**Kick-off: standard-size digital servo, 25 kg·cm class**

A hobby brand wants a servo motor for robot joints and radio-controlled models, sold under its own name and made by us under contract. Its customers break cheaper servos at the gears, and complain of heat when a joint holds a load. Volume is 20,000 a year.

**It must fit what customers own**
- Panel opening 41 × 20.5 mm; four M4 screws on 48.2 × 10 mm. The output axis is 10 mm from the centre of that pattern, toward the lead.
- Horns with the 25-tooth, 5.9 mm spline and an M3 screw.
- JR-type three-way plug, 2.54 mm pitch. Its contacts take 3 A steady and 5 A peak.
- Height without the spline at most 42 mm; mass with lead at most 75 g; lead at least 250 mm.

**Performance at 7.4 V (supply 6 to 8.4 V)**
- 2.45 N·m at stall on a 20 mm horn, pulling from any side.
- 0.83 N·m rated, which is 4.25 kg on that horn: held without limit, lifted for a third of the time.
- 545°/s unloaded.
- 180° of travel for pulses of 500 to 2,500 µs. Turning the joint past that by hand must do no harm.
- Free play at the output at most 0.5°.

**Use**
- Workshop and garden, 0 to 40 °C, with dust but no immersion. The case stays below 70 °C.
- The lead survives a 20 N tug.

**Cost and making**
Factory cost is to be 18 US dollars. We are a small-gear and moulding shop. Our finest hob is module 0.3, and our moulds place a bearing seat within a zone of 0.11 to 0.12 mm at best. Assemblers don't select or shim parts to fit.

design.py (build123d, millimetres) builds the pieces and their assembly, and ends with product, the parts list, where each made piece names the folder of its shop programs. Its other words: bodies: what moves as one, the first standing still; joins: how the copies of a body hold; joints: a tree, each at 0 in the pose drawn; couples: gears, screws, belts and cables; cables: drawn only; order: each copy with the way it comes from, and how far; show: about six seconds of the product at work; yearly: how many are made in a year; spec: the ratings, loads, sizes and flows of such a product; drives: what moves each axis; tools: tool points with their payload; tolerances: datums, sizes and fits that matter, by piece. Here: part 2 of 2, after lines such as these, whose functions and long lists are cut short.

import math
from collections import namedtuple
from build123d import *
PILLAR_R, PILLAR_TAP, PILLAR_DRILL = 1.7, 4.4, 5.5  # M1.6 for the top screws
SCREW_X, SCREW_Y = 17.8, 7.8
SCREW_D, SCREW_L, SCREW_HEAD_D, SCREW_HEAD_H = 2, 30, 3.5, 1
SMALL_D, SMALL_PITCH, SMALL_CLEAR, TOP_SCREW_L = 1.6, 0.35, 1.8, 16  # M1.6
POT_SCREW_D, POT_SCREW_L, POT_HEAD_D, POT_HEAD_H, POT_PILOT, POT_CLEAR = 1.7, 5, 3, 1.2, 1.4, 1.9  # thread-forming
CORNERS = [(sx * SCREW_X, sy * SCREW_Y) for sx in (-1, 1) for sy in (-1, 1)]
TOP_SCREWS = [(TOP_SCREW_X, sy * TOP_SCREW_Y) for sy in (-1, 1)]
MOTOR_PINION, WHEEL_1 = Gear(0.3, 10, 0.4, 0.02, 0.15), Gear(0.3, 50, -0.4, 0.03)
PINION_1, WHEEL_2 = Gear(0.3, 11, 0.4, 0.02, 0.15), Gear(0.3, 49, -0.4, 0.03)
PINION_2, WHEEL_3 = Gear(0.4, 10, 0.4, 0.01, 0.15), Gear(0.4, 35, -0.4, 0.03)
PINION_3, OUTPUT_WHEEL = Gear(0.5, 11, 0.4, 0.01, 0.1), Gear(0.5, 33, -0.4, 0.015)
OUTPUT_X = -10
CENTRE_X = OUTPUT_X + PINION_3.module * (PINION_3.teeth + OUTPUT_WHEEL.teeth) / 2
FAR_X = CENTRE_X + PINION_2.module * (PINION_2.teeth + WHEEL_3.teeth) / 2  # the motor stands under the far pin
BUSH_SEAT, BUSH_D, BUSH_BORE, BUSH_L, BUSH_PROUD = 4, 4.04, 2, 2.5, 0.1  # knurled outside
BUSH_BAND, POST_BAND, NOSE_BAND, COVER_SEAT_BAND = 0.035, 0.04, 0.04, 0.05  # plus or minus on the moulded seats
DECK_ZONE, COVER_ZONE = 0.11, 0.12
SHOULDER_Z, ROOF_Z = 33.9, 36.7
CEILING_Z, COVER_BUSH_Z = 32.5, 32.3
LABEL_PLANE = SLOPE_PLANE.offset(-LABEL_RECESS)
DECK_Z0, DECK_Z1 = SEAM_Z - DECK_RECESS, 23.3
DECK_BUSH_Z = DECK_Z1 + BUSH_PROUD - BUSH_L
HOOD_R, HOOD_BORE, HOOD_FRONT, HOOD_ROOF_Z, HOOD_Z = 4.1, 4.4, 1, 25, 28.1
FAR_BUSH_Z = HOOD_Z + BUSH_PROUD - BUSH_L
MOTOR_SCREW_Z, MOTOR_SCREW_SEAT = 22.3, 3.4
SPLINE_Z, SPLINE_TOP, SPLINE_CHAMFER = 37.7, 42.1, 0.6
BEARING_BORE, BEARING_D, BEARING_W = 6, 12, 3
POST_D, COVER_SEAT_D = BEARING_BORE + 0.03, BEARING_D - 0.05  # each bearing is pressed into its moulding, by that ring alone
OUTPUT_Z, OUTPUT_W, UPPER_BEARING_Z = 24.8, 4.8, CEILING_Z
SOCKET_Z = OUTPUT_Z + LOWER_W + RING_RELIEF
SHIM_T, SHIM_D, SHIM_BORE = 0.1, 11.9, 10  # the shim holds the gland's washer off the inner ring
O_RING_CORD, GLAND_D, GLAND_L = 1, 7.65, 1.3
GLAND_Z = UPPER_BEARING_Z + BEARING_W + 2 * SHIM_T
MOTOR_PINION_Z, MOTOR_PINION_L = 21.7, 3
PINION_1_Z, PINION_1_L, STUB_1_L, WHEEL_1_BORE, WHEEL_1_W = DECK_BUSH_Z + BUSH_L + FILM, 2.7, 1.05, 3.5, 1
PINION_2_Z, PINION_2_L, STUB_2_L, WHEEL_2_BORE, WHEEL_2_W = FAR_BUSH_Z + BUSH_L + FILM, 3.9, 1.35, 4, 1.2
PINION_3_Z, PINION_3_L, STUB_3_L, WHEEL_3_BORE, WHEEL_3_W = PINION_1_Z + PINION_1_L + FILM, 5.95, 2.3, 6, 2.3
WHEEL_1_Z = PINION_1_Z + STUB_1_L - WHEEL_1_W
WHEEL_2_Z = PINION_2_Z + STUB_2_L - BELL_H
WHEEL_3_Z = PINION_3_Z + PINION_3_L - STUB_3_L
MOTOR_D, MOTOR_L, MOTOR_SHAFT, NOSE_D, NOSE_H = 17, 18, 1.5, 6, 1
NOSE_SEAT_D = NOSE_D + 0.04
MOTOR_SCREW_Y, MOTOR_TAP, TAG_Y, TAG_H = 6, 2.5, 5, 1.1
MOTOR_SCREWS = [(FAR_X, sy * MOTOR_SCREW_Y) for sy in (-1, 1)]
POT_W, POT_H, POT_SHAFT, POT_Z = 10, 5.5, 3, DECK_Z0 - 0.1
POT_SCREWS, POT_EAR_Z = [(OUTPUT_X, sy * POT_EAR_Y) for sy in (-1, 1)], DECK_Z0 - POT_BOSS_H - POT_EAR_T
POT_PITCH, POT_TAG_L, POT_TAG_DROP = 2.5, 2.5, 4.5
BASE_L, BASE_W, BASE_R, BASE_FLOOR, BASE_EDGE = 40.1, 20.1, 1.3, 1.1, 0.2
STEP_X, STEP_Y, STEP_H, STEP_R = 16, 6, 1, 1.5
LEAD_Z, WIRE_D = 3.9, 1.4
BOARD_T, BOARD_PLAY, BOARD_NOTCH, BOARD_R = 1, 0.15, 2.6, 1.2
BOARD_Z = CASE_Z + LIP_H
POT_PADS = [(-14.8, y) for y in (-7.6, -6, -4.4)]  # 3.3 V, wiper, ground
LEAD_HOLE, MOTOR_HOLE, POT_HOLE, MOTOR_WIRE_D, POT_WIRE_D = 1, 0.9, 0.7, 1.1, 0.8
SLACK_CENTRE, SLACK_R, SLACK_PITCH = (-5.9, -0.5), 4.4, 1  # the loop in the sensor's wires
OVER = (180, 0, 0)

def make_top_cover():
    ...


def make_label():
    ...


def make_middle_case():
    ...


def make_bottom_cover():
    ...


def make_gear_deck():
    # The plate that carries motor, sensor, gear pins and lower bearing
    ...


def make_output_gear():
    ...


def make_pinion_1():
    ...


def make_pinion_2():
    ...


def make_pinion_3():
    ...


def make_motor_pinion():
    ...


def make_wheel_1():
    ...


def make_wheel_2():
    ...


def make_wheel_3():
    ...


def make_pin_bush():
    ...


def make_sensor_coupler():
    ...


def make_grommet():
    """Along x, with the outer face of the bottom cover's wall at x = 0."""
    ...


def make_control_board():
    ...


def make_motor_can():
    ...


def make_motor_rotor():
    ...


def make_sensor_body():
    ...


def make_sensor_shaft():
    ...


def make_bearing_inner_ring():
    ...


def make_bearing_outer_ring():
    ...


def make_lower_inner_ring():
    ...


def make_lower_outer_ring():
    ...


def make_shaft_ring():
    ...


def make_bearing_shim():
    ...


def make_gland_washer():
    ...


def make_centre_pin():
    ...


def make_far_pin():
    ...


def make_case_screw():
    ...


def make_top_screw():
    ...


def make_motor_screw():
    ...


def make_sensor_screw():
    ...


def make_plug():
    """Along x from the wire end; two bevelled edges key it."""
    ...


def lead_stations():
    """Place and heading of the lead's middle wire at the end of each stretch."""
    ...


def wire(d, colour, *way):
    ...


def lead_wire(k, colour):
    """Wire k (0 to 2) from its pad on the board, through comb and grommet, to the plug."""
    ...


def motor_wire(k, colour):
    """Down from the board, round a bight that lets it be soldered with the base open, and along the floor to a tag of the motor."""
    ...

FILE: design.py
def sensor_wire(k, colour):
    """Up from the board, round a loop that lets the board be lifted out, and up to one of the sensor's tags."""
    (x, y), r, z = POT_PADS[k], SLACK_R - k * SLACK_PITCH, BOARD_Z + BOARD_T
    tag = Vector(OUTPUT_X + POT_W / 2 + POT_TAG_L - 0.8, (k - 1) * POT_PITCH, POT_Z - POT_TAG_DROP - 0.15)
    way = [((x, y, z), (0, 0, 1)), ((x + 3, y + 0.3, z + 3), (0.98, 0.2, 0))]
    for quarter in range(5):
        turn = 90 * quarter
        way.append((Vector(*SLACK_CENTRE, z + 3.1 + 0.7 * quarter) + Vector(0, -r, 0).rotate(Axis.Z, turn), Vector(0.99, 0, 0.14).rotate(Axis.Z, turn)))
    return wire(POT_WIRE_D, colour, *way, (tag, (0, 0.5, 0.87)))


def on_axis(x, z, gear=None, toward=0, gap=False):
    """On the upright axis at x, with a tooth of the gear, or a gap, turned toward that direction."""
    return Location((x, 0, z), toward + (180 / gear.teeth if gap else 0))


if __name__ == "__main__":
    bush = make_pin_bush()
    case_screw, top_screw, motor_screw = make_case_screw(), make_top_screw(), make_motor_screw()
    sensor_screw = make_sensor_screw()
    plug_place, plug_heading = lead_stations()[-1]
    assembly = Compound(children=[
        Location() * make_middle_case(),  # Middle case-1
        Location() * make_top_cover(),  # Top cover-1
        Location() * make_bottom_cover(),  # Bottom cover-1
        Location() * make_gear_deck(),  # Gear deck-1
        Location(LABEL_PLANE) * make_label(),  # Label-1
        on_axis(CENTRE_X, DECK_BUSH_Z) * bush,  # Pin bush-1
        Location((CENTRE_X, 0, COVER_BUSH_Z + BUSH_L), OVER) * bush,  # Pin bush-2
        Location((FAR_X, 0, COVER_BUSH_Z + BUSH_L), OVER) * bush,  # Pin bush-3
        on_axis(FAR_X, FAR_BUSH_Z) * bush,  # Pin bush-4
        on_axis(CENTRE_X, DECK_BUSH_Z) * make_centre_pin(),  # Centre pin-1
        on_axis(FAR_X, FAR_BUSH_Z) * make_far_pin(),  # Far pin-1
        on_axis(FAR_X, DECK_Z0) * make_motor_can(),  # Motor can-1
        on_axis(FAR_X, DECK_Z0, MOTOR_PINION, 180, gap=True) * make_motor_rotor(),  # Motor rotor-1
        on_axis(FAR_X, MOTOR_PINION_Z, MOTOR_PINION, 180, gap=True) * make_motor_pinion(),  # Motor pinion-1
        on_axis(CENTRE_X, WHEEL_1_Z) * make_wheel_1(),  # First wheel-1
        on_axis(CENTRE_X, PINION_1_Z) * make_pinion_1(),  # First pinion-1
        on_axis(FAR_X, WHEEL_2_Z, WHEEL_2, 180, gap=True) * make_wheel_2(),  # Second wheel-1
        on_axis(FAR_X, PINION_2_Z, PINION_2, 180, gap=True) * make_pinion_2(),  # Second pinion-1
        on_axis(CENTRE_X, WHEEL_3_Z) * make_wheel_3(),  # Third wheel-1
        on_axis(CENTRE_X, PINION_3_Z, PINION_3, 180, gap=True) * make_pinion_3(),  # Third pinion-1
        on_axis(OUTPUT_X, OUTPUT_Z) * make_output_gear(),  # Output gear-1
        on_axis(OUTPUT_X, OUTPUT_Z) * make_lower_inner_ring(),  # Lower inner ring-1
        on_axis(OUTPUT_X, OUTPUT_Z) * make_lower_outer_ring(),  # Lower outer ring-1
        on_axis(OUTPUT_X, UPPER_BEARING_Z) * make_bearing_inner_ring(),  # Bearing inner ring-1
        on_axis(OUTPUT_X, UPPER_BEARING_Z) * make_bearing_outer_ring(),  # Bearing outer ring-1
        on_axis(OUTPUT_X, UPPER_BEARING_Z + BEARING_W) * make_bearing_shim(),  # Bearing shim-1
        on_axis(OUTPUT_X, GLAND_Z - SHIM_T) * make_gland_washer(),  # Gland washer-1
        on_axis(OUTPUT_X, GLAND_Z + GLAND_L / 2) * make_shaft_ring(),  # Shaft ring-1
        on_axis(OUTPUT_X, SOCKET_Z) * make_sensor_coupler(),  # Sensor coupler-1
        on_axis(OUTPUT_X, POT_Z) * make_sensor_body(),  # Sensor body-1
        on_axis(OUTPUT_X, POT_Z) * make_sensor_shaft(),  # Sensor shaft-1
        Location((0, 0, BOARD_Z)) * make_control_board(),  # Control board-1
        Location((-BASE_L / 2, 0, LEAD_Z)) * make_grommet(),  # Grommet-1
        Location((plug_place.X, plug_place.Y, 0), plug_heading) * make_plug(),  # Plug-1
        *[Location((x, y, STEP_H), OVER) * case_screw for x, y in CORNERS],  # Case screw
        *[Location((x, y, SHOULDER_Z)) * top_screw for x, y in TOP_SCREWS],  # Top screw
        *[Location((x, y, MOTOR_SCREW_Z)) * motor_screw for x, y in MOTOR_SCREWS],  # Motor screw
        *[Location((x, y, POT_EAR_Z), OVER) * sensor_screw for x, y in POT_SCREWS],  # Sensor screw
    ])

UP, DOWN = [0, 0, 1], [0, 0, -1]
MOTOR = "coreless DC motor 17 x 18, flatted shaft 1.5, pilot 6, M1.6 on a 12 circle, 7.4 V, rated 1.7 A, 21300 rpm, 1.2 ohm, stall 19.7 mN m"
SENSOR = "servo potentiometer 10 mm with mounting ears, 5k linear, 220 deg track, no stop, flatted shaft"
BEARING = "ball bearing MR126 open 6 x 12 x 3"
LOWER_BEARING = "ball bearing 686 open 6 x 13 x 3.5, static rating at least 440 N"


def hinge(name, x, z):
    return {"name": name, "type": "hinge", "on": "case", "moves": name, "at": [x, 0, z], "axis": UP}


def mesh(follows, drive, pinion, wheel, between):
    return {"follows": follows, "drive": drive, "ratio": -wheel.teeth / pinion.teeth, "between": between}


def seat(x, z, band, zone):
    """The round face through this point of the middle plane: plus or minus on its size, and the zone that its axis lies in."""
    return {"at": [x, 0, z], "size": [-band, band], "position": zone}


product = {
    "name": "Digital servo 25 kg cm, coreless",
    "yearly": 20000,
    "pieces": {
        "Middle case": {"folder": "middle_case", "material": "aluminium 6063-T6", "finish": "#dc281e anodised aluminium",
                        "threads": [{"male": False, "d": SMALL_D, "pitch": SMALL_PITCH, "from": [x, y, DECK_Z0], "to": [x, y, DECK_Z0 - PILLAR_TAP]} for x, y in TOP_SCREWS]},
        "Top cover": {"folder": "top_cover", "material": "PA6-GF30", "finish": "black plastic"},
        "Bottom cover": {"folder": "bottom_cover", "material": "PA6-GF30", "finish": "black plastic"},
        "Gear deck": {"folder": "gear_deck", "material": "PA6-GF30", "finish": "black plastic"},
        "Label": {"folder": "label", "material": "PET", "finish": "#38383a plastic"},
        "Pin bush": {"folder": "pin_bush", "material": "phosphor bronze", "finish": "bronze"},
        "Motor pinion": {"folder": "motor_pinion", "material": "brass C360", "finish": "brass"},
        "First wheel": {"folder": "first_wheel", "material": "aluminium 7075-T6", "finish": "aluminium"},
        "First pinion": {"folder": "first_pinion", "material": "case-hardening steel 16MnCr5", "finish": "steel"},
        "Second wheel": {"folder": "second_wheel", "material": "alloy steel 42CrMo4", "finish": "steel"},
        "Second pinion": {"folder": "second_pinion", "material": "case-hardening steel 16MnCr5", "finish": "steel"},
        "Third wheel": {"folder": "third_wheel", "material": "case-hardening steel 16MnCr5", "finish": "steel"},
        "Third pinion": {"folder": "third_pinion", "material": "case-hardening steel 16MnCr5", "finish": "steel"},
        "Output gear": {"folder": "output_gear", "material": "case-hardening steel 16MnCr5", "finish": "nickel"},
        "Sensor coupler": {"folder": "sensor_coupler", "material": "acetal (POM)", "finish": "white plastic"},
        "Grommet": {"folder": "grommet", "material": "TPE", "finish": "black rubber"},
        "Control board": {"folder": "control_board", "material": "FR4", "finish": "green plastic"},
        "Motor can": {"bought": MOTOR, "material": "steel", "finish": "nickel", "grams": 19.7,
                      "threads": [{"male": False, "d": SMALL_D, "pitch": SMALL_PITCH, "from": [0, y, 0], "to": [0, y, -MOTOR_TAP]} for _, y in MOTOR_SCREWS]},
        "Motor rotor": {"bought": MOTOR, "material": "stainless steel", "finish": "steel", "grams": 0.3},
        "Sensor body": {"bought": SENSOR, "material": "PBT", "finish": "#27405c plastic", "grams": 1},
        "Sensor shaft": {"bought": SENSOR, "material": "PBT", "finish": "black plastic", "grams": 0.1},
        "Bearing inner ring": {"bought": BEARING, "material": "bearing steel", "finish": "steel", "grams": 0.4},
        "Bearing outer ring": {"bought": BEARING, "material": "bearing steel", "finish": "steel", "grams": 0.85},
        "Lower inner ring": {"bought": LOWER_BEARING, "material": "bearing steel", "finish": "steel", "grams": 0.6},
        "Lower outer ring": {"bought": LOWER_BEARING, "material": "bearing steel", "finish": "steel", "grams": 1.3},
        "Shaft ring": {"bought": "ORING 6x1", "material": "rubber NBR", "finish": "black rubber"},
        "Centre pin": {"bought": "hardened and ground precision pin 2 m6 x 14", "material": "hardened steel, 60 HRC", "finish": "ground steel", "grams": 0.34},
        "Far pin": {"bought": "hardened and ground precision pin 2 m6 x 9", "material": "hardened steel, 60 HRC", "finish": "ground steel", "grams": 0.22},
        "Bearing shim": {"bought": "shim washer 10 x 12 x 0.1", "material": "stainless steel", "finish": "steel", "grams": 0.03},
        "Gland washer": {"bought": "shim washer 6.2 x 12 x 0.1", "material": "stainless steel", "finish": "steel", "grams": 0.06},
        "Case screw": {"bought": "thread-forming screw for plastics 2 x 30, low pan head 3.5, cross recess", "material": "steel", "finish": "nickel", "grams": 0.7,
                       "threads": [{"male": True, "d": SCREW_D, "pitch": -0.6, "from": [0, 0, 10 - SCREW_L], "to": [0, 0, -SCREW_L]}]},
        "Top screw": {"bought": "miniature machine screw M1.6 x 16, pan head 2.8, cross recess, locking patch", "material": "steel", "finish": "nickel", "grams": 0.25,
                      "threads": [{"male": True, "d": SMALL_D, "pitch": SMALL_PITCH, "from": [0, 0, 0], "to": [0, 0, -TOP_SCREW_L]}]},
        # Set with thread-locking fluid, which is not listed
        "Motor screw": {"bought": "ISO7045 M1.6x4", "finish": "nickel"},
        "Sensor screw": {"bought": "thread-forming screw for plastics 1.7 x 5, pan head 3, cross recess", "material": "steel", "finish": "nickel", "grams": 0.12,
                         "threads": [{"male": True, "d": POT_SCREW_D, "pitch": -0.5, "from": [0, 0, 0], "to": [0, 0, -POT_SCREW_L]}]},
        "Plug": {"bought": "JR servo plug for supply and pulse, 8.4 V, 3 A steady and 5 A peak, 3 sockets at 2.54 mm", "material": "PA66", "finish": "black plastic", "grams": 0.6},
    },
    "bodies": {
        "case": ["Middle case-1"],
        "output": ["Output gear-1", "Lower outer ring-1", "Bearing inner ring-1", "Sensor coupler-1", "Sensor shaft-1"],
        "third gear": ["Third pinion-1", "Third wheel-1"],
        "second gear": ["Second pinion-1", "Second wheel-1"],
        "first gear": ["First pinion-1", "First wheel-1"],
        "rotor": ["Motor rotor-1", "Motor pinion-1"],
    },
    "joins": [
        ["Gear deck-1", "Middle case-1", "press"], ["Gear deck-1", "Top cover-1", "press"],
        ["Pin bush-1", "Gear deck-1", "press"], ["Pin bush-2", "Top cover-1", "press"], ["Pin bush-3", "Top cover-1", "press"], ["Pin bush-4", "Gear deck-1", "press"],
        ["Centre pin-1", "Pin bush-1", "press"], ["Centre pin-1", "Pin bush-2", "press"], ["Far pin-1", "Pin bush-3", "press"], ["Far pin-1", "Pin bush-4", "press"],
        ["Motor can-1", "Middle case-1", "glue"],  # heat-conducting silicone, 1 W/mK
        ["Motor pinion-1", "Motor rotor-1", "glue"],  # retaining compound
        ["First wheel-1", "First pinion-1", "press"], ["Second wheel-1", "Second pinion-1", "press"], ["Third wheel-1", "Third pinion-1", "press"],
        ["Lower inner ring-1", "Gear deck-1", "press"], ["Bearing outer ring-1", "Top cover-1", "press"],
        ["Sensor coupler-1", "Output gear-1", "press"], ["Sensor shaft-1", "Sensor coupler-1", "press"],
        ["Label-1", "Top cover-1", "glue"],
    ],
    "joints": [
        {**hinge("output", OUTPUT_X, UPPER_BEARING_Z), "range": [-90, 90]},
        hinge("third gear", CENTRE_X, WHEEL_3_Z),
        hinge("second gear", FAR_X, PINION_2_Z),
        hinge("first gear", CENTRE_X, WHEEL_1_Z),
        hinge("rotor", FAR_X, DECK_Z0),
    ],
    # Teeth, pins, bearings and O-ring take 0.3 g of synthetic gear grease with PTFE, NLGI 1. The output has about 0.7 degrees of free play
    "couples": [
        mesh("third gear", "output", PINION_3, OUTPUT_WHEEL, ["Third pinion-1", "Output gear-1"]),
        mesh("second gear", "third gear", PINION_2, WHEEL_3, ["Second pinion-1", "Third wheel-1"]),
        mesh("first gear", "second gear", PINION_1, WHEEL_2, ["First pinion-1", "Second wheel-1"]),
        mesh("rotor", "first gear", MOTOR_PINION, WHEEL_1, ["Motor pinion-1", "First wheel-1"]),
    ],
    # 3.2 mN m/A x the board's limit of 5 A x 234 x 0.66 (four greased meshes, three plain bearings) = 2.47 N m; 21300 rpm / 234 = 91 rpm.
    # Holding the rated torque takes 1.1 A and leaves 1.5 W in the winding: the case warms by 21 K.
    # Lifting it takes 1.7 A and leaves 3.5 W, which is for one third of the time. A stall leaves 30 W and is cut back after a second.
    "drives": [{"joint": "output", "by": ["Motor can-1", "Motor rotor-1"], "rated": 0.83, "peak": 2.45, "speed": 545, "brake": False}],
    # The rated torque lifts this on a 20 mm horn. No horn is fitted, so the load stands on the spline
    "tools": [{"on": "Output gear-1", "at": [OUTPUT_X, 0, SPLINE_TOP], "payload_kg": 4.25}],
    # Supply rail: 6 to 8.4 V (7.4 nominal), 5 A at most, from the host by the red and brown wires to J1; it feeds the bridge Q1 to Q4 and its driver U3.
    # A shunt and the comparator U4 hold it to that in a stall and in reversing; the braking current, 6.6 A for milliseconds, stays in the bridge.
    # Logic rail: 3.3 V, 5 mA, from the regulator U2; it feeds the controller U1, U4, the sensor and the thermistor.
    # Motor: driven or shorted by the bridge, by two wires from the pads M1. Sensor: three wires from the pads RV1, its wiper to U1's converter.
    # Command: 500 to 2500 us at 3 to 5 V on the orange wire to U1. It has no holding brake and no stop button: the host cuts the supply.
    # This type has no end stop. Off the sensor's track the wiper reads 0 V, and U1 then doesn't drive the motor.
    # U1 cuts the current back to 1.1 A after a second in stall, or when the thermistor beside the aluminium case passes 65 C.
    # The code of U1, which does this and closes the loop, is not part of this design
    "cables": [
        lead_wire(0, "#5a3020"), lead_wire(1, "#e02818"), lead_wire(2, "#f5a000"),
        motor_wire(0, "black"), motor_wire(1, "red"),
        sensor_wire(0, "red"), sensor_wire(1, "white"), sensor_wire(2, "black"),
    ],
    "order": [
        {"put": ["Middle case-1"]},
        {"group": "motor", "steps": [{"put": ["Motor can-1", "Motor rotor-1"]}, {"put": ["Motor pinion-1"], "from": UP, "travel": 6}]},
        {"group": "first", "steps": [{"put": ["First pinion-1"]}, {"put": ["First wheel-1"], "from": DOWN, "travel": 4}]},
        {"group": "deck", "steps": [
            {"put": ["Gear deck-1"]},
            {"put": ["Pin bush-1", "Pin bush-4"], "from": UP, "travel": 10},
            {"put": ["Far pin-1"], "from": UP, "travel": 10},
            {"put": ["@first"], "path": [[0, 7, 0], [0, 0, 14]]},  # its wheel slides in under the hood
            {"put": ["Centre pin-1"], "from": UP, "travel": 16},
            {"put": ["Lower inner ring-1", "Lower outer ring-1"], "from": UP, "travel": 12},
            {"put": ["@motor"], "from": DOWN, "travel": 12},
            {"put": ["Motor screw-1", "Motor screw-2"], "from": UP, "travel": 16}]},
        {"put": ["@deck"], "from": UP, "travel": 25},
        {"group": "second", "steps": [{"put": ["Second wheel-1"]}, {"put": ["Second pinion-1"], "from": UP, "travel": 4}]},
        {"put": ["@second"], "from": UP, "travel": 14},
        {"group": "spindle", "steps": [{"put": ["Output gear-1"]}, {"put": ["Sensor coupler-1"], "from": DOWN, "travel": 8}]},
        {"put": ["@spindle"], "from": UP, "travel": 14},
        {"group": "third", "steps": [{"put": ["Third pinion-1"]}, {"put": ["Third wheel-1"], "from": UP, "travel": 4}]},
        {"put": ["@third"], "from": UP, "travel": 18},
        # The pressed bearing keeps ring, washer and shim in the cover. A thin sleeve over the spline guards the ring as the cover goes on
        {"group": "lid", "steps": [
            {"put": ["Top cover-1"]},
            {"put": ["Pin bush-2", "Pin bush-3", "Shaft ring-1"], "from": DOWN, "travel": 16},
            {"put": ["Gland washer-1"], "from": DOWN, "travel": 15},
            {"put": ["Bearing shim-1"], "from": DOWN, "travel": 15},
            {"put": ["Bearing inner ring-1", "Bearing outer ring-1"], "from": DOWN, "travel": 15}]},
        {"put": ["@lid"], "from": UP, "travel": 22},
        {"put": ["Top screw-1", "Top screw-2"], "from": UP, "travel": 26},
        # The sensor, with its three wires on, centres itself in the coupler and is then screwed fast
        {"put": ["Sensor body-1", "Sensor shaft-1"], "from": DOWN, "travel": 30},
        {"put": ["Sensor screw-1", "Sensor screw-2"], "from": DOWN, "travel": 22},
        # The lead comes with its plug; here it is threaded through the grommet and pressed into the comb, and all wires are soldered
        {"put": ["Plug-1"], "from": UP, "travel": 10},
        {"group": "base", "steps": [{"put": ["Bottom cover-1"]}, {"put": ["Grommet-1"], "from": UP, "travel": 6}, {"put": ["Control board-1"], "from": UP, "travel": 6}]},
        {"put": ["@base"], "from": DOWN, "travel": 10},
        {"put": [f"Case screw-{k}" for k in (1, 2, 3, 4)], "from": DOWN, "travel": 33},
        {"put": ["Label-1"], "from": UP, "travel": 8},
    ],
    "show": [{"move": {"output": 90}, "seconds": 1.2}, {"move": {"output": -90}, "seconds": 2}, {"move": {"output": 45}, "seconds": 1.3},
             {"move": {"output": -45}, "seconds": 0.9}, {"move": {"output": 0}, "seconds": 0.6}],
    # The seats of bushes, bearings and motor set the gears' centres, and the pressed ones stay tight: the moulds are corrected until they hold these bands
    "tolerances": {
        "Gear deck": {"datums": [[CENTRE_X, SCREW_Y, DECK_Z0], [CENTRE_X, 0, DECK_Z1 - 1], [OUTPUT_X + POST_D / 2, 0, OUTPUT_Z + 1]],
                      "features": [seat(OUTPUT_X + POST_D / 2, OUTPUT_Z + 1, POST_BAND, DECK_ZONE),
                                   seat(CENTRE_X + BUSH_SEAT / 2, DECK_Z1 - 1, BUSH_BAND, DECK_ZONE),
                                   seat(FAR_X + BUSH_SEAT / 2, HOOD_Z - 1, BUSH_BAND, DECK_ZONE),
                                   seat(FAR_X + NOSE_SEAT_D / 2, DECK_Z0 + NOSE_H / 2, NOSE_BAND, DECK_ZONE)]},
        "Top cover": {"datums": [[SCREW_X - 1.5, SCREW_Y, DECK_Z1], [CENTRE_X, 0, CEILING_Z + 1], [OUTPUT_X, 0, CEILING_Z + 1]],
                      "features": [seat(OUTPUT_X + COVER_SEAT_D / 2, CEILING_Z + 1, COVER_SEAT_BAND, COVER_ZONE),
                                   seat(CENTRE_X + BUSH_SEAT / 2, CEILING_Z + 1, BUSH_BAND, COVER_ZONE),
                                   seat(FAR_X - BUSH_SEAT / 2, CEILING_Z + 1, BUSH_BAND, COVER_ZONE)]},
    },
    "spec": {"grams": 66.2, "volts": 7.4, "loads": [{"joint": "output", "newton_metres": 2.45}]},
}
